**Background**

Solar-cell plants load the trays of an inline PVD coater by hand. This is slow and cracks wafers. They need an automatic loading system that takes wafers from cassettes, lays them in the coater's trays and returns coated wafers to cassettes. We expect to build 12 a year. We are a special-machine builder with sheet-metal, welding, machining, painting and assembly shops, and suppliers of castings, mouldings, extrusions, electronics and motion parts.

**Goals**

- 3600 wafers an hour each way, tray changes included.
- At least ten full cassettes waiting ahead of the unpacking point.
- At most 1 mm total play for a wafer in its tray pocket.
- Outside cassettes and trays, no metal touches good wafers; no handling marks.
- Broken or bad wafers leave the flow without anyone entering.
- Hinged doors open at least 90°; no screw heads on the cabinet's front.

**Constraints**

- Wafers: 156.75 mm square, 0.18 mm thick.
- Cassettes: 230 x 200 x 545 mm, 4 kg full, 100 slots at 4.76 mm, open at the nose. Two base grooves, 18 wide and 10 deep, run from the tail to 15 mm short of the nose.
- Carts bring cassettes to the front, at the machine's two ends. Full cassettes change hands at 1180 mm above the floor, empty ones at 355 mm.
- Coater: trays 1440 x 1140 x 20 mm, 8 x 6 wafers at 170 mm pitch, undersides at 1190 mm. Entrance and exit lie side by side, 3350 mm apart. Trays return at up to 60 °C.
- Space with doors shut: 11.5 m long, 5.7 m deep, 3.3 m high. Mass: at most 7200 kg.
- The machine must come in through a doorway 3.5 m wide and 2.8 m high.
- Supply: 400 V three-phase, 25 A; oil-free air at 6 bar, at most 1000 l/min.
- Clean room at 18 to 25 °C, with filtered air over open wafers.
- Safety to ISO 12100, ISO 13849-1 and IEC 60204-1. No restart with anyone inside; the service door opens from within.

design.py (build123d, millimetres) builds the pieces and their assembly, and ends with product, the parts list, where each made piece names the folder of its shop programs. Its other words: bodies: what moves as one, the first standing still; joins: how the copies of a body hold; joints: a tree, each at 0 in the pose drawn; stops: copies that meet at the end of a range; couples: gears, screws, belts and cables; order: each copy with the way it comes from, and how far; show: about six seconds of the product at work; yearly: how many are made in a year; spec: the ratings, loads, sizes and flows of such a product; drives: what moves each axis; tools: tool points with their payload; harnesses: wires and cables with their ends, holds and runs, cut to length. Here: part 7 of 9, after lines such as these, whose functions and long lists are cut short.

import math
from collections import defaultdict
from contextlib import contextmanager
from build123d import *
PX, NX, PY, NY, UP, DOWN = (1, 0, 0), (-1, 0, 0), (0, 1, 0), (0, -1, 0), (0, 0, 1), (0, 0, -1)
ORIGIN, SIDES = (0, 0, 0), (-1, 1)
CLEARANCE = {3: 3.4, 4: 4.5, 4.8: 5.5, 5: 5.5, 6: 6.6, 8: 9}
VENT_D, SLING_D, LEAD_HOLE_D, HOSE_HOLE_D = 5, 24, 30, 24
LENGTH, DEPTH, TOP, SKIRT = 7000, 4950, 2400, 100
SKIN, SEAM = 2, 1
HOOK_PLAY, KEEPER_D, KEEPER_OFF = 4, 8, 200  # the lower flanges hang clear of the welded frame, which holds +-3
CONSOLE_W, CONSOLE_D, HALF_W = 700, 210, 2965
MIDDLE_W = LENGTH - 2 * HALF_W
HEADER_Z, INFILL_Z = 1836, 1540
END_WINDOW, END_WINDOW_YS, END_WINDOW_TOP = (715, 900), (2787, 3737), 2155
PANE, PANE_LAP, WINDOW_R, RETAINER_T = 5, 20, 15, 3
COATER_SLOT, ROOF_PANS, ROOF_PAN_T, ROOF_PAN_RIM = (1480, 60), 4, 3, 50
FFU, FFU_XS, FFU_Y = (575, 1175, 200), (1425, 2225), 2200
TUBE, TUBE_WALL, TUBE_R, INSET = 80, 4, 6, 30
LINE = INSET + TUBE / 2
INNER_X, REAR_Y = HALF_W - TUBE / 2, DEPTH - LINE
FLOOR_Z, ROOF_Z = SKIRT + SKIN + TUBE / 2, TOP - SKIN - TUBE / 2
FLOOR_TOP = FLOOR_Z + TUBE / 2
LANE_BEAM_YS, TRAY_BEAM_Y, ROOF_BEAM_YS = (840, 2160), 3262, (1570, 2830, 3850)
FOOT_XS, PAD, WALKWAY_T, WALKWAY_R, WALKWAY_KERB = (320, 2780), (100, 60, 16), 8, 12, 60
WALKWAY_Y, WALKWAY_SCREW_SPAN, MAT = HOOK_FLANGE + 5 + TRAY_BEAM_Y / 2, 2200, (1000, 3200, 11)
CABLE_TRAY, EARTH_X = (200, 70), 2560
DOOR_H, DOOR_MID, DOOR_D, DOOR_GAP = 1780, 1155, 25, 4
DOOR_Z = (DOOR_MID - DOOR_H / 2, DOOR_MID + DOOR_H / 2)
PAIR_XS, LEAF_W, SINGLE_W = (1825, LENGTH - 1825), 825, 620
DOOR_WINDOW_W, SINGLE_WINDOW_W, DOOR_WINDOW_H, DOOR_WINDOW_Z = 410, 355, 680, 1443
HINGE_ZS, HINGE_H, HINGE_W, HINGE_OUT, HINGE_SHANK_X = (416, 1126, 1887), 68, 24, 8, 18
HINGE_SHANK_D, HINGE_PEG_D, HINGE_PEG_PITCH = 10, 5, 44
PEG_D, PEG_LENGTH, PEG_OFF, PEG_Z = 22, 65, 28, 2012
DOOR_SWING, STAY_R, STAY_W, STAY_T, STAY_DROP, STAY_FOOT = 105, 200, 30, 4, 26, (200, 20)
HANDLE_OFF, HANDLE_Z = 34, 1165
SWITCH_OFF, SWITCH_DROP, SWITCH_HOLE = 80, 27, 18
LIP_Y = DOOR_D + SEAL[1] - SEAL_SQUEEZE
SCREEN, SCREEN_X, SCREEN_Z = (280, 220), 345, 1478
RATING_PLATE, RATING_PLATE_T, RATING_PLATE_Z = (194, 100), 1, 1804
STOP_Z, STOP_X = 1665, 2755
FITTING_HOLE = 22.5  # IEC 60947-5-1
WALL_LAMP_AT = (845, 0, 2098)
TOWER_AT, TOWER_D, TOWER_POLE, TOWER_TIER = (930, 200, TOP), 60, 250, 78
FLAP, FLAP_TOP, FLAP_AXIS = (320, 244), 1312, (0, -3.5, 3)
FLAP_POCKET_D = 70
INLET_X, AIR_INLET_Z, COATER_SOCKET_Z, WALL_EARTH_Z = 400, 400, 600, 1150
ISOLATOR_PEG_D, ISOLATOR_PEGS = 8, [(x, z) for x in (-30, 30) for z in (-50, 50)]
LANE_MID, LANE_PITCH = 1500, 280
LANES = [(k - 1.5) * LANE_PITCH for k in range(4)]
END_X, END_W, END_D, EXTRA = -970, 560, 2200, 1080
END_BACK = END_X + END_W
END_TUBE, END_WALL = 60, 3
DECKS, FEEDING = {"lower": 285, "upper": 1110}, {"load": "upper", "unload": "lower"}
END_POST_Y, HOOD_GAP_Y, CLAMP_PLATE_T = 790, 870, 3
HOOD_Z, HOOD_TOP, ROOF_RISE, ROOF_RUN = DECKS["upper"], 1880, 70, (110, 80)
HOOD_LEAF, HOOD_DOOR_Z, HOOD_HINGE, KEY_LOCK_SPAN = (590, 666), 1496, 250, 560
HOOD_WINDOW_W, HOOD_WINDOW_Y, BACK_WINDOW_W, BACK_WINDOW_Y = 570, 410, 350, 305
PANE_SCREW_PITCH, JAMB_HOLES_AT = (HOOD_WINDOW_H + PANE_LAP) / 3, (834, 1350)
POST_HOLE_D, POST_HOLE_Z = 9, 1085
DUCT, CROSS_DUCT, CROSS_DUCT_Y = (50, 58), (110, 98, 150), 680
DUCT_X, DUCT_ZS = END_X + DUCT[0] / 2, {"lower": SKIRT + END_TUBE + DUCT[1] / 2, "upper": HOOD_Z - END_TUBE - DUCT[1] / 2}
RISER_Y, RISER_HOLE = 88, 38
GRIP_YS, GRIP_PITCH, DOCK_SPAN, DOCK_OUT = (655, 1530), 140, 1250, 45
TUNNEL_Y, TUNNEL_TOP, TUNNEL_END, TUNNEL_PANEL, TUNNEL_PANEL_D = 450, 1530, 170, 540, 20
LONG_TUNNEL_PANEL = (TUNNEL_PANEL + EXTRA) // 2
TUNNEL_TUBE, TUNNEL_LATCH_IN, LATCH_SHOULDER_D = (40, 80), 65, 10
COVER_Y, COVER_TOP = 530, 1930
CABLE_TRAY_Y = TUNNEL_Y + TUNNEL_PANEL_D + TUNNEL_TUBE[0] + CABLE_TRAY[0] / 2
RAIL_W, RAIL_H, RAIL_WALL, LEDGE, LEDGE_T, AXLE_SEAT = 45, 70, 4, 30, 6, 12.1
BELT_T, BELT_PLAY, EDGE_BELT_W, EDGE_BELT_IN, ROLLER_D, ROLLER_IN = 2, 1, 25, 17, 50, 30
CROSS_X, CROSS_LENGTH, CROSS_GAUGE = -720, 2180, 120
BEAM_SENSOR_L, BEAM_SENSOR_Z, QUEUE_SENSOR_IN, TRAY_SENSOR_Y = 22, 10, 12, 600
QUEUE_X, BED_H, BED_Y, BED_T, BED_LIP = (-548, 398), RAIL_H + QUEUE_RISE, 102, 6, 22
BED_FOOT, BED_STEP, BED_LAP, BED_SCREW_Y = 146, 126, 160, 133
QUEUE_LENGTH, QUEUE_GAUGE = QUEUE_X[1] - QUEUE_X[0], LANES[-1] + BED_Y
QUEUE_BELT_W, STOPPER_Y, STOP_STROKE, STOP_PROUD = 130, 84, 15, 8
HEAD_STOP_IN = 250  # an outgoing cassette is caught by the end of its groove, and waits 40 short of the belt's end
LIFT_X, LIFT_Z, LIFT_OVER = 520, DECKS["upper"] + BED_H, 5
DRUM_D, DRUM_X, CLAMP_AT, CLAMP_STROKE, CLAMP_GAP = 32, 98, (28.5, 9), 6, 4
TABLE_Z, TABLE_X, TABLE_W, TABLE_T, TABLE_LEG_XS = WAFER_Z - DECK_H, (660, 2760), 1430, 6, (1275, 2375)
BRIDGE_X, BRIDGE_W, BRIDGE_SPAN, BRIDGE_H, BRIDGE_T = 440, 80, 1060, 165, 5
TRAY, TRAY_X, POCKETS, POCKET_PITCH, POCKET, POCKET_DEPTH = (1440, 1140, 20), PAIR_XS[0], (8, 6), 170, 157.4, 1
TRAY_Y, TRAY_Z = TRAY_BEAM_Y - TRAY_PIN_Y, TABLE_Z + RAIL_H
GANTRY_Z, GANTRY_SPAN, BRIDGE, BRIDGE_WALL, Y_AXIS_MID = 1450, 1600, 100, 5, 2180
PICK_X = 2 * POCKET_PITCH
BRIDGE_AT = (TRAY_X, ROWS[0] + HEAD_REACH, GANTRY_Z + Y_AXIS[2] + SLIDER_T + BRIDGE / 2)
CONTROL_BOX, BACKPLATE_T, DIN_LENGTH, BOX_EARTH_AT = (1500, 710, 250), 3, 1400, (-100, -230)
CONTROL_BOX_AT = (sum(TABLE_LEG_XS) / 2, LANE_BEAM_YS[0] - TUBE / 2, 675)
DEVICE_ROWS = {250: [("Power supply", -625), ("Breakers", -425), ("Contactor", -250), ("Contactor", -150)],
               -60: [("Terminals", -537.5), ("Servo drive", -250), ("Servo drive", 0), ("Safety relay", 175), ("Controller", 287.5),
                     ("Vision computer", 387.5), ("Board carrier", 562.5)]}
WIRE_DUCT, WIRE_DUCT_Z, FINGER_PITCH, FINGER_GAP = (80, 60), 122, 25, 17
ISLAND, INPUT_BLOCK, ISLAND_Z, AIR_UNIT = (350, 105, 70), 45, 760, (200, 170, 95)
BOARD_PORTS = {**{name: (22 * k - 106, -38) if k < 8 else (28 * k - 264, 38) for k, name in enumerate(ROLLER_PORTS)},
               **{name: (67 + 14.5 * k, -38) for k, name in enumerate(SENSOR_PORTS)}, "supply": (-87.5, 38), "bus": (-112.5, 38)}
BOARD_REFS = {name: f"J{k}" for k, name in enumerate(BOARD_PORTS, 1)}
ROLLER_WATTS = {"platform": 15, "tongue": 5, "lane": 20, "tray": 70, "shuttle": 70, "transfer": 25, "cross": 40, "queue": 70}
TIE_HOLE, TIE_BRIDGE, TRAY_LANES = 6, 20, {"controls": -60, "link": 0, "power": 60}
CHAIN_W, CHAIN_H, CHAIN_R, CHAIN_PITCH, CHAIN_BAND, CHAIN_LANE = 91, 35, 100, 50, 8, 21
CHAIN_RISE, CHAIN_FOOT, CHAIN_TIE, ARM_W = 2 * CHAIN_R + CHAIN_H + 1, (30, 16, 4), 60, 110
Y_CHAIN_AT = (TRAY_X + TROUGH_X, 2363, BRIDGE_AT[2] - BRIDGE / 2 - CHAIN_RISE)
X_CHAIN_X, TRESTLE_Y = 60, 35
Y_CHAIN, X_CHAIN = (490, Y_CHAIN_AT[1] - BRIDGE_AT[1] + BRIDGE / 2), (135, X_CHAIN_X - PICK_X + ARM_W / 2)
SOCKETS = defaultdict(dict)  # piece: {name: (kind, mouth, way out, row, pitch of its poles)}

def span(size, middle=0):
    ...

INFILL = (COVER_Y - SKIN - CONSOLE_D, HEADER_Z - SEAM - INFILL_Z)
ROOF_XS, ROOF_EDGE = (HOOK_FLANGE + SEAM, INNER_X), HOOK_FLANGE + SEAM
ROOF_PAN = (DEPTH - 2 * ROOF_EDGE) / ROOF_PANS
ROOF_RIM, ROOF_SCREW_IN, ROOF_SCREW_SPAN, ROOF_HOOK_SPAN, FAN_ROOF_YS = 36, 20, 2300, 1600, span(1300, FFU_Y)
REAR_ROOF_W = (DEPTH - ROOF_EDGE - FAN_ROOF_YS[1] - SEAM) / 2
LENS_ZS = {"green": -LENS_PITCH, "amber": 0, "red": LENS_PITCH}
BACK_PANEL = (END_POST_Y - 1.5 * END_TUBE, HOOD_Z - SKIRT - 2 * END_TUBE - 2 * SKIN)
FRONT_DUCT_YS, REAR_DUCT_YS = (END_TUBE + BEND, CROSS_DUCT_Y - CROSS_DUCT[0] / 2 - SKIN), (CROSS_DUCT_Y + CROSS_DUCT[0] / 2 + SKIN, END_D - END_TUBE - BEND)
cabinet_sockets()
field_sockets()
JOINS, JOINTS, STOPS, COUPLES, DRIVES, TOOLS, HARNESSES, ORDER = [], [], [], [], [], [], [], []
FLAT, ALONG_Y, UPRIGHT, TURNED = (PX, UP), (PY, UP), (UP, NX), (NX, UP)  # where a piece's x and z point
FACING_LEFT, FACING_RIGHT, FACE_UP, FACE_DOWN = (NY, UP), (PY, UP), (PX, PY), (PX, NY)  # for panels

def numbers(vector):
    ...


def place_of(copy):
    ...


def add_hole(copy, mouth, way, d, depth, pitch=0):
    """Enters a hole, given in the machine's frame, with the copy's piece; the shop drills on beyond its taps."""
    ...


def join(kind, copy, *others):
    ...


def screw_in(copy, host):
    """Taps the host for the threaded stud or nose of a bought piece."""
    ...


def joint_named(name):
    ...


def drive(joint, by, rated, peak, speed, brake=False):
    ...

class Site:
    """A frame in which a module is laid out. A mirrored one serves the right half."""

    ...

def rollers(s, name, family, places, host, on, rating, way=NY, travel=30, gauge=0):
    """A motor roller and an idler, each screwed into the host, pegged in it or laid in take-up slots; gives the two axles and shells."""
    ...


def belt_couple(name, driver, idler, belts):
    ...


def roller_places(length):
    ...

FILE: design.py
def queue(half, tag, level, extra, end, main, feeds):
    """Four lanes on a common motor roller; a stop at each lane's discharge end lets one cassette go at a time, while the belts slip under the rest.
    A beam across the inner end holds the elevators still while a cassette bridges the gap; on the outgoing level another does so for the transfers."""
    name, long, length = f"{tag} {level} queue", " long" * bool(extra), QUEUE_LENGTH + extra
    middle, beds = QUEUE_X[1] - length / 2, []
    q = half.at((middle, LANE_MID, DECKS[level] + BED_H)).unmirrored()
    beams, sole = ((end["queue", level], END_BACK - END_TUBE / 2 - extra - middle), (main["queue", level], LINE - middle)), BED_T - BED_H
    for k, y in reversed(list(enumerate(LANES, 1))):
        piece = {1: "Outer bed far", 4: "Outer bed"}.get(k, "Inner bed") + long
        way = [(0, -12, 0), (0, 0, 200)] if k == 1 else [(0, 0, 200)]
        if k == 1:
            (_, driver), (_, idler) = rollers(q, name, "Queue", roller_places(length), beds[0], "frame", (18, 24, 150), way, gauge=QUEUE_GAUGE)
        with q.group(f"{name} lane {k}", way):
            beds.append(q.put(piece, (0, y, 0)))
            stop, at = f"{name} stop {k}", (length / 2 - 3 * ROLLER_IN if feeds else HEAD_STOP_IN - length / 2, y + STOPPER_Y, -BELT_T - BED_T)
            pair = q.unit(["Stopper cylinder", "Stopper pin"], ["frame", stop], at, way=DOWN, travel=40)
            screw_in(pair[0], beds[-1])
            q.slide(stop, "frame", at, UP, (-STOP_STROKE, 0))
            drive(stop, pair, 100, 100, 100)
        if k in (1, 4):
            host, x = beams[0]
            q.screws("Cap", 6, 16, DOWN, [(beds[-1], BED_T)], (host, (x, y + (-BED_SCREW_Y if k == 1 else (BED_Y + BED_T + BED_STEP) / 2), sole)), travel=200)
        if k < 4:
            host, x = beams[k % 2]
            q.screws("Cap", 6, 20, DOWN, [(beds[-1], BED_T), (beds[-2], BED_T)], (host, (x, y + LANE_PITCH - BED_SCREW_Y, sole + BED_T)), travel=200)
    for x, z in roller_places(length):
        q.hole(beds[-1], (x, -QUEUE_GAUGE, z), NY, AXLE_SEAT, BED_T)
    belt_couple(name, driver, idler, q.belts("Queue belt" + long))
    screw_in(q.put("Beam sensor", (length / 2 - QUEUE_SENSOR_IN, QUEUE_GAUGE + BED_T, BEAM_SENSOR_Z), way=PY, travel=10), beds[0])
    if not feeds:
        bed = beds[0] if half.mirrored else beds[-1]
        at = (QUEUE_X[0] - extra + QUEUE_SENSOR_IN, LANE_MID - QUEUE_GAUGE - BED_T, DECKS[level] + BED_H + BEAM_SENSOR_Z)
        screw_in(half.put("Beam sensor", at, TURNED, NY, 10), bed)


def door(s, name, piece, side, width, top, hinge_zs, peg_z, window, panel, seal, even="x", lock_zs=()):
    """Hangs a leaf. The site lies on its hinge line in the wall's face; the leaf reaches toward side."""
    free = side * (width - SWITCH_OFF)
    s.hole(panel, (free, LIP_Y, top - SWITCH_DROP), PY, SWITCH_HOLE, SKIN)
    join("snap", s.put("Door switch", (free, 0, top - SWITCH_DROP), way=PY, travel=40), panel)
    door_peg(s, (-side * PEG_OFF, 0, peg_z), panel)
    with s.group(name + " leaf", [(0, -40, 0), (side * 140, 0, -20), (0, -STAY_R - STAY_W, 0)]):
        copy = s.put(piece, body=name, even=even)
        axis = Site().at(s.point((0, -HINGE_OUT, top - STAY_DROP)), (Vector(s.way(PY)).cross(Vector(UP)), UP))
        hand = -side if s.mirrored else side
        stay = join("weld", axis.put("Door stay" + " right" * (hand < 0), lie=(Vector(PX).rotate(Axis.Z, hand * DOOR_SWING), UP), way=PY, body=name), copy)
        join("glue", s.put(window[0], (side * width / 2, 0, window[1]), way=PY, body=name), copy)
        for z in lock_zs:
            s.hole(copy, (side * (width - HANDLE_OFF), 0, z), PY, FITTING_HOLE, SKIN)
        if lock_zs:
            join("snap", s.put("Key lock", (side * (width - HANDLE_OFF), 0, 0), way=NY, body=name), copy)
    if hinge_zs == HINGE_ZS:
        pair = s.unit([f"Hinge {half}" + " right" * (side < 0) for half in ("fixed", "moving")], ["frame", name], way=NY)
    else:
        pair = s.unit(["Hood hinge fixed", "Hood hinge moving"], ["frame", name], lie=FLAT if side > 0 else (NX, DOWN), way=NY, even="z")
    for half, sheet, x in zip(pair, (panel, copy), span(2 * side * HINGE_SHANK_X)):
        join("snap", half, sheet)
        for middle in hinge_zs:
            s.hole(sheet, (x, 0, middle), PY, HINGE_SHANK_D + 0.2, SKIN)
            for z in span(HINGE_PEG_PITCH, middle):
                s.hole(sheet, (x, 0, z), PY, HINGE_PEG_D + 0.3, SKIN)
    s.hinge(name, "frame", (0, -HINGE_OUT, hinge_zs[0]), (0, 0, -side), range=[0, DOOR_SWING])
    STOPS.extend([{"joint": name, "at": 0, "between": [copy, seal]}, {"joint": name, "at": DOOR_SWING, "between": [stay, panel]}])
    return copy


def door_peg(s, at, panel):
    peg = s.put("Door peg", at, way=NY)
    s.screws("Button", 6, 16, NY, [(panel, SKIN)], (peg, (at[0], SKIN, at[2])))
    return peg


def latch(s, door_name, pieces, at, leaf_copy, cam="Latch cam", other=None):
    """A quarter-turn latch that frees a door; the other door of a pair opens after this one."""
    name = door_name + " latch"
    joint_named(door_name)["after"] = {name: 90}
    if other:
        joint_named(other)["after"] = {name: 90, door_name: 30}
    pair = s.unit(pieces, [door_name, name], at, way=NY)
    panel_nut(s, at, leaf_copy, door_name)
    s.put(cam, at, way=PY, travel=20, body=name)
    s.hinge(name, door_name, at, NY, range=[0, 90], holds_by=list(pair))


def panel_nut(s, at, panel, body="frame"):
    """A fitting's hole, and the nut behind it."""
    s.hole(panel, at, PY, FITTING_HOLE, SKIN)
    s.put("Panel nut", at, way=PY, travel=60, body=body)


def wall_fitting(s, pieces, at, panel):
    s.unit(pieces, ["frame"] * len(pieces), at, way=NY)
    panel_nut(s, at, panel)


def stop_button(s, name, x, panel):
    pair = s.unit(["Stop guard", "Stop button"], ["frame", name], (x, 0, STOP_Z), way=NY)
    panel_nut(s, (x, 0, STOP_Z), panel)
    s.slide(name, "frame", (x, 0, STOP_Z), PY, (0, 4), holds_by=list(pair))


def screwed_pane(s, gable, post):
    """The left gable's pane lies under a retainer with ten screws; the right one is bonded, and shows none."""
    glazing = [(s.put(piece, way=PY), thick) for piece, thick in (("Back window", PANE), ("Window retainer", RETAINER_T))]
    xs, zs = span(BACK_WINDOW_W + PANE_LAP), [(k - 1.5) * PANE_SCREW_PITCH for k in range(4)]
    places = [*((x, z) for x in xs for z in zs), (0, zs[0]), (0, zs[-1])]
    s.screws("Button", 4, 10, NY, glazing[::-1], *((gable, (x, SKIN + PANE + RETAINER_T, z)) for x, z in places))
    for z in zs[:2]:
        s.hole(post, (xs[1], 0, z), NY, CLEARANCE[5], END_WALL)  # clears a screw's tip


def end_skin(s, tag, extra, f, main):
    """Panels, ducts, hood, hood doors and fittings of an end module, and the tunnel's covers."""
    half, long = END_TUBE / 2, " long" * bool(extra)
    outer, back, middle = END_X + half, END_BACK - half, (SKIRT + HOOD_Z) / 2
    panel = s.put("End back panel", (END_BACK - 3, END_TUBE + BACK_PANEL[0] / 2, middle), FACING_RIGHT, NX, 70)
    s.hole(f["post", outer, half], (END_X, half, POST_HOLE_Z), PX, POST_HOLE_D, END_WALL)
    strap = [] if s.mirrored else [(s.put("Clamp plate", (back, END_POST_Y - half - SKIN, middle - 190), way=NY), CLAMP_PLATE_T)]
    s.screws("Button", 6, 10, PY, [*strap, (panel, SKIN)], (f["middle post"], (back, END_POST_Y - half - SKIN - CLAMP_PLATE_T * len(strap), middle - 190)))
    s.screws("Button", 6, 10, NY, [(panel, SKIN)], (f["post", back, half], (back, END_TUBE + SKIN, middle - 190)))
    for y in span(CABLE_TRAY[0] / 2, CABLE_TRAY_Y):
        s.hole(panel, (END_BACK - 3, y, FLOOR_TOP + CABLE_TRAY[1] / 2), NX, 2 * LEAD_HOLE_D, SKIN)
    x, (low, high) = DUCT_X, DUCT_ZS.values()
    ducts = {}
    for piece, y, z, host, even in (("Front duct", sum(FRONT_DUCT_YS) / 2, low, "dock", "y"), ("Rear duct", sum(REAR_DUCT_YS) / 2, low, "dock", "z"), ("Top duct", END_D / 2, high, "grip", "z")):
        ducts[piece] = join("glue", s.put(piece, (x, y, z), ALONG_Y, NX, even=even), f[host])
    s.hole(ducts["Front duct"], (x, RISER_Y, low + DUCT[1] / 2), DOWN, RISER_HOLE, 2)
    s.hole(ducts["Top duct"], (x, RISER_Y, high - DUCT[1] / 2), UP, RISER_HOLE, 2)
    join("glue", s.put("Riser duct", (END_X + DUCT[1] / 2 + 1, END_TUBE + DUCT[0] / 2, middle), UPRIGHT, NX), f["post", outer, half])
    w, b = s.at((END_X, 0, 0), FACING_LEFT), s.at((END_BACK, 0, 0), FACING_RIGHT)
    for y in GRIP_YS:
        grip = w.put("Grip", (-y, 0, HOOD_Z - half), way=NY)
        w.screws("Cap", 6, 16, PY, [(grip, 10)], *((f["grip"], (x, -10, HOOD_Z - half)) for x in span(GRIP_PITCH, -y)))
    for k, side in enumerate(SIDES, 1):
        name, d = f"{tag} dock clamp {k}", w.at((-LANE_MID + side * DOCK_SPAN / 2, 0, SKIRT + half))
        pair = d.step([d.copy("Dock clamp"), d.copy("Dock lever", (0, -DOCK_OUT, 0), ((-side, 0, 0), UP), name, "y")], NY)
        d.screws("Button", 6, 10, PY, [(pair[0], 6)], *((f["post", outer, END_D - half] if x < 0 and side < 0 else f["dock"], (x, -6, 0)) for x in span(84)))
        d.hinge(name, "frame", (0, -DOCK_OUT, 0), (0, 0, side), range=[0, 90], holds_by=list(pair))
    if not s.mirrored:
        for copy in s.step([s.copy("Dock reflector", (back, 0, z)) for z in (HOOD_Z - 35, HOOD_Z - 83)], NY):
            join("glue", copy, f["post", back, half])
    with s.group(tag + " hood", travel=200):
        wall = s.put("Hood wall", (END_X, 0, 0))
        gable = join("weld", s.put("Hood back", (END_BACK, 0, 0), way=PX), wall)
        d = w.at((-LANE_MID, 0, HOOD_DOOR_Z))
        s.member("Hood roof", (END_X, END_D / 2, HOOD_TOP), FLAT, wall, gable)
        join("weld", d.put("Hood mullion", way=PY, even="z"), wall)
        seal = join("glue", d.put("Hood door seal", way=NY), wall)
        join("glue", w.put("Hood window", (-HOOD_WINDOW_Y, 0, HOOD_DOOR_Z), way=PY), wall)
        g = b.at((BACK_WINDOW_Y, 0, HOOD_DOOR_Z))
        if s.mirrored:
            join("glue", g.put("Back window", way=PY), gable)
        else:
            screwed_pane(g, gable, f["tunnel post"])
        for k in range(4):
            b.hole(gable, (JAMB_HOLES_AT[0], 0, JAMB_HOLES_AT[1] + k * PANE_SCREW_PITCH), PY, CLEARANCE[8], SKIN)
        wall_fitting(b, ["Call button"], (148, 0, HOOD_Z + 62), gable)
        door_peg(b, (24, 0, HOOD_Z + 40), gable)
        for side, piece, which, locks in ((1, "Hood leaf", "rear", ()), (-1, "Hood lock leaf", "front", span(KEY_LOCK_SPAN))):
            name, hinge_line = f"{tag} hood {which} door", d.at((-side * HOOD_LEAF[0], 0, 0))
            copy = door(hinge_line, name, piece, side, HOOD_LEAF[0], HOOD_LEAF[1] / 2, span(2 * HOOD_HINGE), HOOD_HINGE + 62, ("Hood door window", 0), wall, seal, "z", locks)
        latch(d, name, ["Knob housing", "Knob"], (HANDLE_OFF, 0, 0), copy, other=f"{tag} hood rear door")
    s.screws("Button", 6, 10, DOWN, [(wall, SKIN)], *((f["grip"], (outer, y, HOOD_Z + SKIN)) for y in span(1900, END_D / 2)))
    s.screws("Button", 6, 10, DOWN, [(gable, SKIN)], (f["queue", "upper"], (back, BACK_WINDOW_Y, HOOD_Z + SKIN)),
             path=[(0, 0, 300), (CROSS_X - back, 0, 0), (0, -2 * BACK_WINDOW_Y, 0)])
    x, length = (END_BACK + INSET + extra) / 2, INSET - END_BACK + extra
    rear = s.put("Tunnel wall" + long, (x, END_D, 0), TURNED, PY)
    for host, end, way, zs in ((f["post", back, END_D - half], -1, NX, (400, 1000)), (main["post", LINE, LANE_BEAM_YS[1]], 1, PX, (400, 1700))):
        s.screws("Button", 6, 10, way, [(rear, SKIN)], *((host, (x + end * (length / 2 - SKIN), END_D - 35, z)) for z in zs))
    cover = s.put("Tunnel cover" + long, (x, 0, 0))
    s.screws("Button", 6, 10, DOWN, [(cover, SKIN)], *((f["tunnel top"], (u, TUNNEL_Y + TUNNEL_PANEL_D + TUNNEL_TUBE[0] / 2, TUNNEL_TOP + SKIN)) for u in span(length - 220, x)))
    s.screws("Tapping", 4.8, 13, DOWN, [(cover, SKIN)], (rear, (x, END_D - 35, COVER_TOP)))
    width, latch_x = (LONG_TUNNEL_PANEL, 0) if extra else (TUNNEL_PANEL, TUNNEL_PANEL / 2 - TUNNEL_LATCH_IN)
    for k in range((TUNNEL_PANEL + extra) // width):
        p = s.at((END_BACK + 6 + (k + 0.5) * width, TUNNEL_Y, (SKIRT + TUNNEL_TOP) / 2))
        panel = p.put("Tunnel panel" + long, way=NY, even="z")
        for host, z in zip(("tunnel low", "tunnel top"), span(TUNNEL_TOP - SKIRT - 2 * TUNNEL_LATCH_IN)):
            at = (latch_x, 0, z)
            p.hole(panel, at, PY, LATCH_SHOULDER_D + 0.5, SKIN)
            screw_in(p.put("Panel latch", at, way=NY), f[host])


def hook_screws(s, blanks, top, sill, places, outward):
    """A wall hangs by its upper flange on two screws, with a hole for a lifting hook beside each; a keeper screw holds its lower flange under the sill."""
    for panel, (x, y) in zip(blanks, places):
        s.screws("Button", 6, 10, DOWN, [(panel, SKIN)], (top, (x, y, TOP)))
        s.hole(panel, Vector(x, y, TOP) + Vector(outward) * 24, DOWN, 16, SKIN)
    if sill:
        first, second = (Vector(*place, SKIRT + SKIN) for place in places)
        seat = (first + second) / 2 + (first - second).normalized() * KEEPER_OFF * (blanks[0] != blanks[1])
        s.hole(blanks[0], seat - Vector(UP) * HOOK_PLAY, DOWN, KEEPER_D + 2, SKIN)
        screw_in(s.put("Keeper screw", seat, way=DOWN, travel=20), sill)


def butt_welded(s, pieces, way):
    """The two blanks of a wall."""
    first = s.put(pieces[0])
    return [first, join("weld", s.put(pieces[1], way=way), first)]


def half_skin(s, tag, f):
    """Walls, roof, door pair and fittings of one half of the cabinet."""
    w = s.at(ORIGIN, FACING_LEFT)
    with s.group(tag + " console", [(-100, -100, 0)]):
        console = s.put("Console panel")
        if s.mirrored:
            service_flap(s.at((SCREEN_X, 0, FLAP_TOP)), console)
        screen = s.put("Touch screen", (SCREEN_X, 0, SCREEN_Z), way=NY)
        join("clamp", s.put("Screen clip", (SCREEN_X, 0, SCREEN_Z), way=PY), screen)
        join("glue", s.put("Rating plate", (SCREEN_X, 0, RATING_PLATE_Z), way=NY), console)
        stop_button(s, tag + " console stop", SCREEN_X, console)
    hook_screws(s, [console] * 2, f["roof", LINE], f["front sill"], [(x, LINE) for x in (200, 600)], NY)
    d = Site().at(s.point((PAIR_XS[0], 0, 0)))
    with s.group(tag + " door wall", NY):
        outer, inner = blanks = butt_welded(s, ["Door panel", "Door panel inner"], PX)
        join("weld", d.put("Door mullion", (0, 0, DOOR_MID), way=PY), *blanks)
        seal = join("glue", d.put("Door seal", (0, 0, DOOR_MID), way=NY), *blanks)
        stop_button(s, tag + " door stop", STOP_X, inner)
        wall_fitting(s, ["Wall lamp body", *(f"Wall lamp {colour} lens" for colour in LENS_ZS)], WALL_LAMP_AT, outer)
        for (side, piece, which), panel in zip(((1, "Left leaf", "left"), (-1, "Right leaf", "right")), blanks[::-1] if s.mirrored else blanks):
            name = f"{tag} {which} door"
            copy = door(d.at((-side * LEAF_W, 0, 0)), name, piece, side, LEAF_W, DOOR_Z[1], HINGE_ZS, PEG_Z, ("Door window", DOOR_WINDOW_Z), panel, seal)
        latch(d, name, ["Handle housing", "Handle lever"], (HANDLE_OFF, 0, HANDLE_Z), copy, other=f"{tag} left door")
    hook_screws(s, blanks, f["roof", LINE], f["front sill"], [(x, LINE) for x in (900, 2750)], NY)
    with w.group(tag + " end wall", NY):
        blanks = butt_welded(w, ["End panel", "End panel far"], NX)
        for copy, panel in zip(w.step([w.copy("End window", (-y, 0, END_WINDOW_TOP - END_WINDOW[1] / 2)) for y in END_WINDOW_YS], PY), (blanks[:1], blanks)):
            join("glue", copy, *panel)
    hook_screws(s, blanks, f["top", LINE], f["end sill"], [(LINE, y) for y in (2475, 4550)], NX)
    z, from_above = INFILL_Z + INFILL[1] / 2, [(0, 20, 0), (300, 0, 0), (0, 0, 1000)]
    infill = w.put("Infill panel", (-CONSOLE_D - INFILL[0] / 2, 0, z), way=NY, even="z")
    s.screws("Tapping", 4.8, 13, NY, [(infill, SKIN)], *((console, (17, CONSOLE_D + SKIN, v)) for v in span(200, z)), path=from_above)
    header = w.put("Header panel", way=NY)
    hook_screws(s, [header] * 2, f["top", LINE], None, [(LINE, y) for y in (400, 2000)], NX)
    s.screws("Tapping", 4.8, 13, NY, [(header, SKIN)], (console, (17, CONSOLE_D + SKIN, HEADER_Z + 50)), path=from_above)
    with s.group(tag + " rear wall", PY):
        blanks = butt_welded(s.at((0, DEPTH, 0), TURNED), ["Rear panel", "Rear panel inner"], NX)
    hook_screws(s, blanks, f["roof", REAR_Y], f["rear sill"], [(x, REAR_Y) for x in (200, 2750)], PY)
    level = (0, 0, TOP - SKIN)
    sheets = [s.at((sum(ROOF_XS) / 2, DEPTH - ROOF_EDGE - REAR_ROOF_W, level[2]), lie).unmirrored() for lie in (FLAT, TURNED)]
    with s.group(tag + " rear roof"):
        roofs = [r.put("Rear roof") for r in sheets]
        join("weld", *roofs)
    for r, roof in zip(sheets, roofs):
        r.screws("Button", 6, 10, DOWN, [(roof, SKIN)], (f["roof", ROOF_BEAM_YS[2]], (ROOF_SCREW_SPAN / 2, ROOF_SCREW_IN, SKIN)))
    with s.group(tag + " roof"):
        front = s.put("Front roof", level)
        roof = join("weld", s.put("Fan roof", level), front)
        s.unit(["Tower base", "Tower green tier", "Tower amber tier", "Tower red tier"], ["frame"] * 4, TOWER_AT)
        panel_nut(s.at(TOWER_AT, FACE_UP), ORIGIN, front)
    s.screws("Button", 6, 10, DOWN, [(roof, SKIN)], *((f["roof", ROOF_BEAM_YS[0]], (x, ROOF_BEAM_YS[0], TOP)) for x in (400, 2700)))
    for copy in s.step([s.copy("Fan filter unit", (x, FFU_Y, TOP)) for x in FFU_XS], travel=250):
        join("rests", copy, roof)


def service_flap(s, console):
    name = "service flap"
    s.member("Flap pocket", (0, SKIN + FLAP_POCKET_D, -FLAP[1] / 2), TURNED, console, way=PY, even="x")
    flap = s.put("Service flap", way=NY, body=name)
    pair = s.unit(["Flap hinge fixed", "Flap hinge moving"], ["frame", name], way=NY)
    join("weld", pair[0], console)
    join("weld", pair[1], flap)
    join("glue", s.put("Flap pull", (0, -SKIN, -182), way=NY, body=name), flap)
    s.hinge(name, "frame", FLAP_AXIS, NX, range=[0, 176], holds_by="hand")


def middle_skin(frames):
    """The bay between the frames: the single door to the walkway, a rear panel and a roof."""
    s = Site().at((LENGTH / 2, 0, 0))
    with s.group("middle wall", NY):
        panel = s.put("Middle panel")
        seal = join("glue", s.put("Single door seal", (0, 0, DOOR_MID), way=NY), panel)
        copy = door(s.at((-SINGLE_W / 2, 0, 0)), "middle door", "Single leaf", 1, SINGLE_W, DOOR_Z[1], HINGE_ZS, PEG_Z, ("Single door window", DOOR_WINDOW_Z), panel, seal)
        latch(s, "middle door", ["Handle housing", "Handle lever"], (SINGLE_W / 2 - HANDLE_OFF, 0, HANDLE_Z), copy, "Escape cam")
    r = s.at((0, DEPTH, 0), TURNED)
    with r.group("middle rear wall", NY):
        rear = r.put("Middle rear panel")
        r.member("Earth stud", (INLET_X, SKIN, WALL_EARTH_Z), (NX, PY), rear, way=PY)
        for piece, z in (("Isolator", SCREEN_Z), ("Coater socket", COATER_SOCKET_Z)):
            wall_fitting(r, [piece], (INLET_X, 0, z), rear)
        for x, z in ISOLATOR_PEGS:
            r.hole(rear, (INLET_X + x, 0, SCREEN_Z + z), PY, ISOLATOR_PEG_D + 0.3, SKIN)
        unit = r.put("Air service unit", (0, 0, AIR_INLET_Z), way=NY)
        r.screws("Button", 6, 10, NY, [(rear, SKIN)], *((unit, (x, SKIN, AIR_INLET_Z)) for x in span(AIR_UNIT[0] - 50)))
        for _, (x, _, _), *_ in SOCKETS["Air service unit"].values():
            r.hole(rear, (x, 0, AIR_INLET_Z), PY, HOSE_HOLE_D, SKIN)
    for sheet, y in ((panel, LINE), (rear, REAR_Y)):
        for f, side in zip(frames, SIDES):
            s.screws("Button", 6, 10, (side, 0, 0), [(sheet, SKIN)], *((f["post", INNER_X, y], (side * (MIDDLE_W / 2 - SKIN), y, z)) for z in (500, 2000)))
    for y in (ROOF_EDGE + (k + 0.5) * ROOF_PAN for k in range(ROOF_PANS)):
        join("rests", s.put("Middle roof", (0, y, TOP - SKIN)), *(f["top", INNER_X] for f in frames))


def walkway_screws(copy, f, side):
    s = Site().at((LENGTH / 2, 0, FLOOR_Z))
    s.screws("Cap", 8, 16, (side, 0, 0), [(copy, WALKWAY_T)], *((f["inner sill"], (side * (MIDDLE_W / 2 - WALKWAY_T), y, 0)) for y in span(WALKWAY_SCREW_SPAN, WALKWAY_Y)))


def work_in_hand(halves):
    """A cassette on each half's front elevator, and a tray in each station."""
    for k, (tag, s) in enumerate(halves.items()):
        bank = s.at((LIFT_X, LANE_MID, LIFT_Z)).unmirrored()
        y, lane = (LANES[-1], 4) if s.mirrored else (LANES[0], 1)
        join("rests", bank.put("Cassette", (0, y, 0), way=NX, travel=240, body=f"{tag} elevator {lane}"), f"Platform belt-{4 * k + lane}")
        clamp = joint_named(f"{tag} elevator {lane} clamp")
        clamp["range"] = [0, CLAMP_GAP]  # the plunger presses the cassette to the fence before its stroke ends
        STOPS.append({"joint": clamp["name"], "at": CLAMP_GAP, "between": [f"Clamp plunger-{4 * k + lane}", f"Cassette-{k + 1}"]})
        join("rests", Site().put("Tray", s.point((TRAY_X, TRAY_Y, TRAY_Z)), travel=40), f"Tray belt-{k + 1}", f"Tray skid-{k + 1}")


# ---------------------------------------------------------------- wiring: cables and harnesses

EARTH = "green-yellow"
STAND_OFF = {"M8": 30, "M12": 40, "M17": 52, "RJ45": 22, "pluggable": 10, "ferrule": 5, "ring": 11, "lead": 0, "fitting": 0}
BOARD_PLUG_H, PLUG_ELBOW, TIE_DEPTH, BRANCH_LEAD, PLUG_SLACK = 20, 5, 25, 100, 0.015
# these get their cables and hoses as they are fitted, before their neighbours cover them
PLUGGED_EARLY = ("Roller driver", "Valve island", "Main valve island", "Lift cylinder", "Pin cylinder", "Clamp cylinder", "Stopper cylinder",
                 "Transfer motor", "Cross motor", "Platform motor", "X axis")
WIRE_D = {0.5: 1.7, 0.75: 2.3, 1.5: 3, 2.5: 3.7, 6: 4.8, 10: 6.1}
WIRE_COLOURS = {"L": "black", "N": "light blue", "P": EARTH}  # EN 60204-1; direct current is dark blue
ROLLER_CORES = {"VM{}": "brown", "GND": "blue", "RUN{}": "white", "DIR{}": "black", "TACH{}": "grey"}
BUS_CORES = {"+24VM": "grey", "+24V": "red", "GND": "black", "{} H": "white", "{} L": "blue"}
DIN_COLOURS = "white brown green yellow grey pink blue red black violet grey-pink red-blue".split()  # DIN 47100

# name: (kind, diameter, cores that carry the load, {net: colour} in the order of the pins)
CABLES = {
    "mains": ("5x6 power cable", 15, 3, {"L1": "brown", "L2": "black", "L3": "grey", "N": "blue", "PE": EARTH}),
    "fan": ("3x1.0 power cable", 7, 2, {"L fans": "brown", "N fans": "blue", "PE": EARTH}),
    "24 V": ("4x2.5 power cable", 9, 4, {"+24VM": "brown", "GND": "blue", "+24VM 2": "black", "GND 2": "white"}),
    "servo": ("8x0.75 screened hybrid chain cable", 9, 3, {"{} U": "brown", "{} V": "black", "{} W": "grey", "PE": EARTH, "{} brake+": "red 0.34 mm2",
                                                            "{} brake-": "orange 0.34 mm2", "{} encoder+": "white 0.25 mm2", "{} encoder-": "blue 0.25 mm2"}),
    "roller": ("5x0.5 chain cable", 6, 2, ROLLER_CORES),
    "platform": ("5x0.25 chain cable", 5, 2, ROLLER_CORES),
    "tongue": ("5x0.14 chain cable", 4.2, 2, ROLLER_CORES),
    "sensor": ("3x0.25 grey chain cable", 4.3, 2, {"+24VS": "brown", "GND": "blue", "SENSE{}": "black"}),
    "stepper": ("4x0.25 cable", 4.4, 2, {"+24VM": "brown", "GND": "blue", "{} step": "black", "{} way": "white"}),
    "light": ("2x0.5 cable", 5, 2, {"{}+": "brown", "{}-": "blue"}),
    "lamp": ("4x0.34 cable", 4.7, 4, {"GND": "blue", "{} green": "black", "{} amber": "white", "{} red": "brown"}),
    "call": ("4x0.25 cable", 4.4, 2, {"+24VS": "brown", "GND": "blue", "call": "black", "call lamp": "white"}),
    "stop": ("4x0.34 cable", 4.7, 4, {"test 1": "brown", "{} A": "white", "test 2": "blue", "{} B": "black"}),
    "door": ("5x0.34 cable", 5.2, 3, {"+24V": "brown", "{} A": "white", "GND": "blue", "{} B": "black", "{} state": "grey"}),
    "bus": ("5x0.75 screened twisted-pair chain cable", 7, 3, BUS_CORES),
    "safety": ("8x0.25 cable", 6, 8, {f"{{}} {k}": colour for k, colour in enumerate(DIN_COLOURS[:8], 1)}),
    "coater": ("12x0.25 cable", 7.5, 12, {f"coater {k}": colour for k, colour in enumerate(DIN_COLOURS, 1)}),
    "network": ("Cat6", 5.5, 0, {}),
    **{f"hose {d}": (f"PU hose {d}x{inside}", d, 0, {}) for d, inside in ((4, 2.5), (6, 4), (8, 6), (12, 9))},
}


def bundle(diameters):
    return sum(diameters) if len(diameters) < 3 else 1.2 * math.hypot(*diameters)


def curve_length(points, first, last):
    """Of a fair curve through the points that starts and ends along the two axes."""
    chords = [(b - a).normalized() for a, b in zip(points, points[1:])]
    ways = [first * math.copysign(1, first.dot(chords[0])), *((a + b).normalized() for a, b in zip(chords, chords[1:])), last * math.copysign(1, last.dot(chords[-1]))]
    total = 0
    for a, b, leaves, comes in zip(points, points[1:], ways, ways[1:]):
        reach = (b - a).length * (1.2 - 0.2 * leaves.dot(comes)) / 3
        total += Edge.make_bezier(a, a + leaves * reach, b - comes * reach, b).length
    return total


def dressed_length(points, radius):
    """Of straight stretches between the points, with rounded corners."""
    chords = [b - a for a, b in zip(points, points[1:])]
    turns = [math.radians(a.get_angle(b)) for a, b in zip(chords, chords[1:])]
    return sum(chord.length for chord in chords) - radius * sum(2 * math.tan(turn / 2) - turn for turn in turns)

class Place:
    """An end or a hold of a harness, and the run that leads to it. Each method goes on from here, and gives the next place.

    via: the points along which the run is led; site: the frame of the points, if it changes; after: the step at which the place is closed, if it is
    an earlier one; the other words are those of the run."""

    def __init__(self, harness, site, before=None, kind="", host=None, at=ORIGIN, along=PX, via=(), length=0, after=None, **run):
        self.harness, self.site, self.before, self.kind, self.host = harness, site, before, kind, host
        self.length, self.after, self.run = length, after, run
        self.at, self.along, self.via = Vector(at), Vector(along).normalized(), [Vector(site.point(point)) for point in via]
        self.carried, self.held, self.entry, self.normal = [], [], {}, Vector()

    def on(self, kind, host, at, along, via=(), site=None, **run):
        site = site or self.site
        place = Place(self.harness, site, self if self.kind else None, kind, host, site.point(at), site.way(along), via, **run)
        self.harness.places.append(place)
        return place

    def fork(self, at, along, via=(), **run):
        return self.on("fork", None, at, along, via, **run)

    def tie(self, host, at, normal, along, via=(), kind="tie", **run):
        """A cable tie on the host's face: through two holes that are drilled for it, through two that it has (own), or on an adhesive mount (tape)."""
        place = self.on(kind, host, at, along, via, **run)
        place.normal = Vector(place.site.way(normal))
        return place

    def ties(self, host, normal, along, points, via=(), kind="tie", **run):
        row = [self.tie(host, points[0], normal, along, via, kind, **run)]
        for point in points[1:]:
            row.append(row[-1].tie(host, point, normal, along, kind=kind, after=row[0].after))
        return row

    def plug(self, copy, name="line", via=(), angled=None, after=None, **run):
        """angled is the way in which the cable leaves an angled plug."""
        place = self.on("end", copy, ORIGIN, PX, via, after=copy if copy.startswith(PLUGGED_EARLY) else after, **run)
        place.name, (place.entry, place.at, place.along) = f"{copy} {name}", socket_of(copy, name)
        if angled:
            way = Vector(place.site.way(angled))
            place.entry.update(exit=numbers(way), row=numbers(way.cross(place.along)))
            place.at, place.along = place.at + (way - place.along * 2) * PLUG_ELBOW, way
        return place

    def written(self):
        """Its run in the product; more than three cables are tied into a bundle where no duct holds them."""
        points, run = [self.before.at, *self.via, self.at], {"in" if word == "duct" else word: value for word, value in self.run.items()}
        if "in" in run or "dressed" in run:
            length = round(dressed_length(points, max(self.carried) * (4.5 if self.harness.cables else 2.8)))
        else:
            length = math.ceil(curve_length(points, self.before.along, self.along) * (1 + PLUG_SLACK * (self.kind == "end")) + 0.5)
            run.update({"cover": "ties"} if len(self.carried) > 3 else {})
        return {"via": [self.before.name, self.length or length, *map(numbers, self.via), self.name], **run}

    def lineage(self):
        return [self, *(self.before.lineage() if self.before else [])]


def socket_of(copy, name):
    """The entry of a harness's end, the point at which its cable leaves the plug, and the way out."""
    piece, site = copy.rpartition("-")[0], Site(place_of(copy))
    if piece == "Lane board":
        return {"board": copy, "ref": BOARD_REFS[name], "out": site.way(UP), "keyed": "coding pins"}, Vector(site.point((*BOARD_PORTS[name], BOARD_PLUG_H))), Vector(site.way(UP))
    kind, mouth, out, row, pitch = SOCKETS[piece][name]
    family = kind.split()[0]
    entry = {"on": copy, "by": family if family in ("ferrule", "fitting") else kind, "at": site.point(mouth), "out": site.way(out), "row": site.way(row)}
    entry.update({"pitch": pitch} if family == "ferrule" else {"keyed": "coding pins" if family == "pluggable" else "marker sleeve"})
    return entry, Vector(entry["at"]) + Vector(entry["out"]) * STAND_OFF[family], Vector(entry["out"])


def last_before(row, point, lead=BRANCH_LEAD):
    """The place of a row at which a branch leaves for a point of the machine."""
    return [row[0], *(place for place in row if (Vector(point) - place.at).dot(place.along) >= lead)][-1]


def branch(row, copy, name="line", via=(), **run):
    return last_before(row, socket_of(copy, name)[1]).plug(copy, name, via, **run)


def lay(a, b, diameter):
    """Enters a wire, cable or hose with each run and hold between two ends."""
    ups, downs = a.lineage(), b.lineage()
    way = [place for place in ups + downs if (place in ups) != (place in downs)]
    for place in way:
        place.carried.append(diameter)
    for place in [*way, next(place for place in ups if place in downs)]:
        place.held.append(diameter)


def cable(name, a, b, amps=0, label=""):
    kind, d, loaded, cores = CABLES[name]
    cores = [[net.format(label), str(pin), str(pin), colour, round(amps * (pin <= loaded), 2)] for pin, (net, colour) in enumerate(cores.items(), 1)]
    a.harness.cables.append({"kind": kind, "d": d, "from": a.name, "to": b.name, **({"cores": cores} if cores else {"amps": amps} if amps else {})})
    lay(a, b, d)


def wires(a, b, mm2, amps=0, nets=("PE",)):
    """Single wires, pin to pin."""
    for pin, net in enumerate(nets, 1):
        a.harness.wires.append([net, f"{a.name}.{pin}", f"{b.name}.{pin}", f"{mm2} mm2 flex 600 V {WIRE_COLOURS.get(net[0], 'dark blue')}", amps * (net != "PE")])
        lay(a, b, WIRE_D[mm2])


class Harness:
    """A tree of places that is laid after the step which puts a copy."""

    def __init__(self, name, after):
        self.name, self.after, self.places, self.wires, self.cables = name, after, [], [], []
        HARNESSES.append(self)

    def start(self, site):
        return Place(self, site)

    def hold(self, place):
        """A tied bundle lies on its host's face, between the tie's holes; a grommet has the bundle's size."""
        size, across = bundle(place.held), place.normal.cross(place.along)
        for side in SIDES if place.kind == "tie" else ():
            add_hole(place.host, place.at + across * (side * TIE_BRIDGE / 2), -place.normal, TIE_HOLE, TIE_DEPTH)
        if place.kind == "grommet":
            add_hole(place.host, place.at - place.along * 10, place.along, math.ceil(size), 20)
        place.at += place.normal * round(size / 2 + 0.3, 1)
        by = {"fork": {}, "grommet": {"by": place.host}, "tape": {"by": "tape", "on": place.host}}.get(place.kind, {"tie": place.host})
        return {**by, "at": numbers(place.at), "along": numbers(place.along)}

    def written(self, steps):
        """Its entry in the product. Places that nothing passes are left out, and a fork with one branch is a point of the run."""
        places, ends, holds, runs = [place for place in self.places if place.held], {}, {}, []
        for fork in [place for place in places if place.kind == "fork"]:
            onward, *more = [place for place in places if place.before is fork]
            if not more:
                onward.before, onward.via = fork.before, [*fork.via, fork.at, *onward.via]
                places.remove(fork)
        for place in places:
            after = steps[place.host][1] if place.host and steps[place.host] > steps[self.after] else place.after
            step = {"after": after} if after else {}
            if place.kind == "end":
                ends[place.name] = {**place.entry, "fitted_in_place": True, **step}
            else:
                place.name = f"{place.kind} {len(holds) + 1}"
                holds[place.name] = {**self.hold(place), **step}
            if place.carried:
                runs.append(place.written())
        return {"name": self.name, "after": self.after, "ends": ends, "holds": holds, "runs": runs, "wires": self.wires, "cables": self.cables}


def steps_of_copies():
    """For each copy, the number and the name of the main step that puts it or its group."""
    def members(steps):
        return [copy for step in steps for copy in (members(step["steps"]) if "group" in step else step["put"])]
    return {copy: (k, "@" + step["group"] if "group" in step else step["put"][0]) for k, step in enumerate(ORDER) for copy in members([step])}


# ---------------------------------------------------------------- wiring: the ways through one half

POST_TIES, SILL_TIES = [450, 850, 1250, 1650, 2050], [3600, 4250, 4560]
TRAY_FLOOR, OVER_RIM, UNDER_TABLE, UNDER_ROOF = FLOOR_TOP + SKIN, 288, TABLE_Z - TABLE_T, ROOF_Z - TUBE / 2
FRONT_Y, FRONT_FACE, OUTER_FACE = LANE_BEAM_YS[0], LANE_BEAM_YS[0] - TUBE / 2, LINE + TUBE / 2
TRUNK_X, ELEVATOR_LOOP, TONGUE_LOOP, HEAD_LOOP, MAST_TIE = LIFT_X + BRIDGE_X + 20, 1040, 305, 450, 42
PHASES, DC = ["L1", "L2", "L3"], ["+24V", "GND", "PE"]


def roller_amps(kind):
    return ROLLER_WATTS[kind] / 24


END_MODULE_AMPS = 8 * roller_amps("transfer") + 2 * roller_amps("cross") + 2 * roller_amps("queue") + 0.9  # on two pairs of cores


def chain_length(bend, end, beyond, size):
    """From the tie before an energy chain to the one beyond its moving end, for a bundle of that size."""
    return round(CHAIN_TIE + 2 * bend - end + beyond + math.pi * (CHAIN_RISE - size) / 2)


class Wiring:
    """The harnesses of one half. Mains and motor cables keep to one lane of the trays; 24 V, data and air to the other."""

    def __init__(self, tag, s, f, module, end, after):
        self.tag, self.s, self.f, self.m, self.end, self.after = tag, s, f, module, end, after
        self.bank = s.at((LIFT_X, LANE_MID, 0)).unmirrored()
        box = s.at(CONTROL_BOX_AT)
        devices = [box.find(piece, (x, 0, z)) for z, row in DEVICE_ROWS.items() for piece, x in row]
        self.supply, self.breakers, *self.contactors, self.terminals = devices[:5]
        *self.drives, self.safety, self.controller, self.vision, _ = devices[5:]
        self.control_box()
        self.power()
        self.controls()
        self.queue_rollers()
        self.end_module()

    def start(self, name, site=None, after=None):
        return Harness(f"{self.tag} {name}", after or self.after).start(site or self.s)

    def lane(self, start, name, xs, **run):
        """Ties along one lane of the cable tray."""
        return dict(zip(xs, start.ties(self.f["cable tray"], UP, PX, [(x, CABLE_TRAY_Y + TRAY_LANES[name], TRAY_FLOOR) for x in xs], site=self.s, **run)))

    def grommet(self, tie, x):
        return tie.on("grommet", self.f["entry"], (x, CABLE_TRAY_Y, CONTROL_BOX_AT[2] - CONTROL_BOX[1] / 2), UP)

    def post(self, start, x, y, normal, count, via=()):
        """Ties up one face of a post."""
        return start.ties(self.f["post", x, y], normal, UP, [Vector(x, y, z) + Vector(normal) * TUBE / 2 for z in POST_TIES[:count]], via, site=self.s)

    def control_box(self):
        """Each link leaves its terminals square, and lies in the duct between the two rails; the contactors' upper wires come down beside them."""
        t, (k1, k2), (d1, d2), board = self.terminals, self.contactors, self.drives, self.f["board"]
        links = [(t, "feed", self.breakers, "feed", 6, 9, [*PHASES, "N"]), (self.breakers, "fans", t, "fans", 1.5, 1.1, ["L fans", "N fans"]),
                 (self.breakers, "drives", k1, "line", 2.5, 7, PHASES), (k1, "load", k2, "line", 2.5, 7, PHASES), (k2, "load", d1, "mains", 2.5, 7, PHASES),
                 (d1, "mains on", d2, "mains", 2.5, 3.5, PHASES), (t, "drive earth", d1, "earth", 10, 0, ["PE"]), (d1, "earth on", d2, "earth", 10, 0, ["PE"]),
                 (self.breakers, "supply", self.supply, "mains", 1.5, 2.4, PHASES), (self.supply, "out", t, "supply", 6, 23, DC),
                 (self.supply, "motor return", t, "motor return", 10, 34, ["GND"]), (self.supply, "motors", k1, "line 24 V", 10, 34, ["+24V motors"]),
                 (k1, "load 24 V", k2, "line 24 V", 10, 34, ["+24V half"]), (k2, "load 24 V", t, "motors", 10, 34, ["+24VM"]),
                 *((t, f"24 V {k}", device, "24 V", 0.75, amps, DC) for k, (device, amps) in enumerate(((d1, 3), (d2, 3), (self.safety, 1.5)), 1)),
                 (t, "24 V 4", self.controller, "24 V", 1.5, 8, [*DC, "+24VM"]), (t, "24 V 5", self.vision, "24 V", 1.5, 10, DC),
                 (t, "board", board, "supply", 1.5, 6.3, ["+24V", "+24VM", "+24VM", "GND", "GND"]), (self.controller, "board", board, "bus", 0.5, 0.05, ["A", "B", "GND"]),
                 *((self.safety, f"torque off {k}", device, "torque off", 0.5, 0.1, ["STO A", "STO B", "GND"]) for k, device in enumerate(self.drives, 1)),
                 *((self.safety, f"contactor {k}", device, "coil", 0.5, 0.3, [f"coil {k}", "GND", "test 1", f"mirror {k}"]) for k, device in enumerate(self.contactors, 1)),
                 (self.supply, "fan", self.f["fan"], "line", 0.5, 0.42, DC[:2]),
                 (self.controller, "drives", d2, "bus"), (d2, "bus on", d1, "bus"), (self.controller, "safety", self.safety, "bus"), (self.controller, "vision", self.vision, "bus")]
        duct_z = CONTROL_BOX_AT[2] + WIRE_DUCT_Z

        def drop(copy, name, z):
            x, y, top = socket_of(copy, name)[1]
            if copy == board:
                return [(x, y - 24, top), (x, y - 24, z)]
            aside = x + 2 * FINGER_PITCH * self.s.way(PX)[0]
            return [(x, y, top + 40), (aside, y, top + 40), (aside, y, z)] if copy in self.contactors and name.startswith("line") else [(x, y, z)]

        for k, (a, a_name, b, b_name, *conductors) in enumerate(links):
            z = duct_z + 8 * (k % 3 - 1)
            first = self.start(f"box link {k + 1}", Site(), self.f["wire duct"]).plug(a, a_name)
            down, up = drop(a, a_name, z), drop(b, b_name, z)[::-1]
            far = math.dist(down[-1], up[0]) > 120 * len(down + up)
            second = first.plug(b, b_name, down + up, **({"duct": self.f["wire duct"]} if far else {"dressed": True}))
            if conductors:
                wires(first, second, *conductors)
            else:
                cable("network", first, second)
        first = self.start("box earth").plug(t, "box earth")
        wires(first, first.plug(self.f["box earth"]), 6)

    def gantry_chains(self, start, side, size, via):
        """From the chain tray through the y and the x chain; gives the ties on the bridge's end and under the adapter's mast."""
        (x, y, z), (_, bridge_y, bridge_z), lane = Y_CHAIN_AT, BRIDGE_AT, side * CHAIN_LANE
        bridge, low, top = self.s.find("Bridge", BRIDGE_AT), *span(BRIDGE, bridge_z)
        fixed = start.ties(self.f["chain tray"], UP, NY, [(x + lane, v, z) for v in (3010 + 110 * side, y + CHAIN_TIE)], via)[-1]
        moving = fixed.tie(bridge, (x + lane, bridge_y, low), DOWN, NY, length=chain_length(*Y_CHAIN, BRIDGE / 2, size), chain=True, after=bridge)
        over = moving.tie(bridge, (x + lane, bridge_y, top), UP, NY, [(x + lane, bridge_y + v, bridge_z + w) for v, w in ((65, -62), (120, 0), (65, 62))])
        points = [(u, bridge_y - lane, top) for u in (x - 400, TRAY_X + X_CHAIN_X + CHAIN_TIE)]
        fixed = over.ties(bridge, UP, NX, points, [(x - 105, bridge_y - 95 - lane, top + 15)])[-1]
        mast = (TRAY_X + PICK_X - MAST_TIE, bridge_y - lane, top + CHAIN_RISE)
        return over, fixed.tie(self.s.find("Axis adapter", mast), mast, DOWN, NX, length=chain_length(*X_CHAIN, ARM_W / 2 - MAST_TIE, size), chain=True)
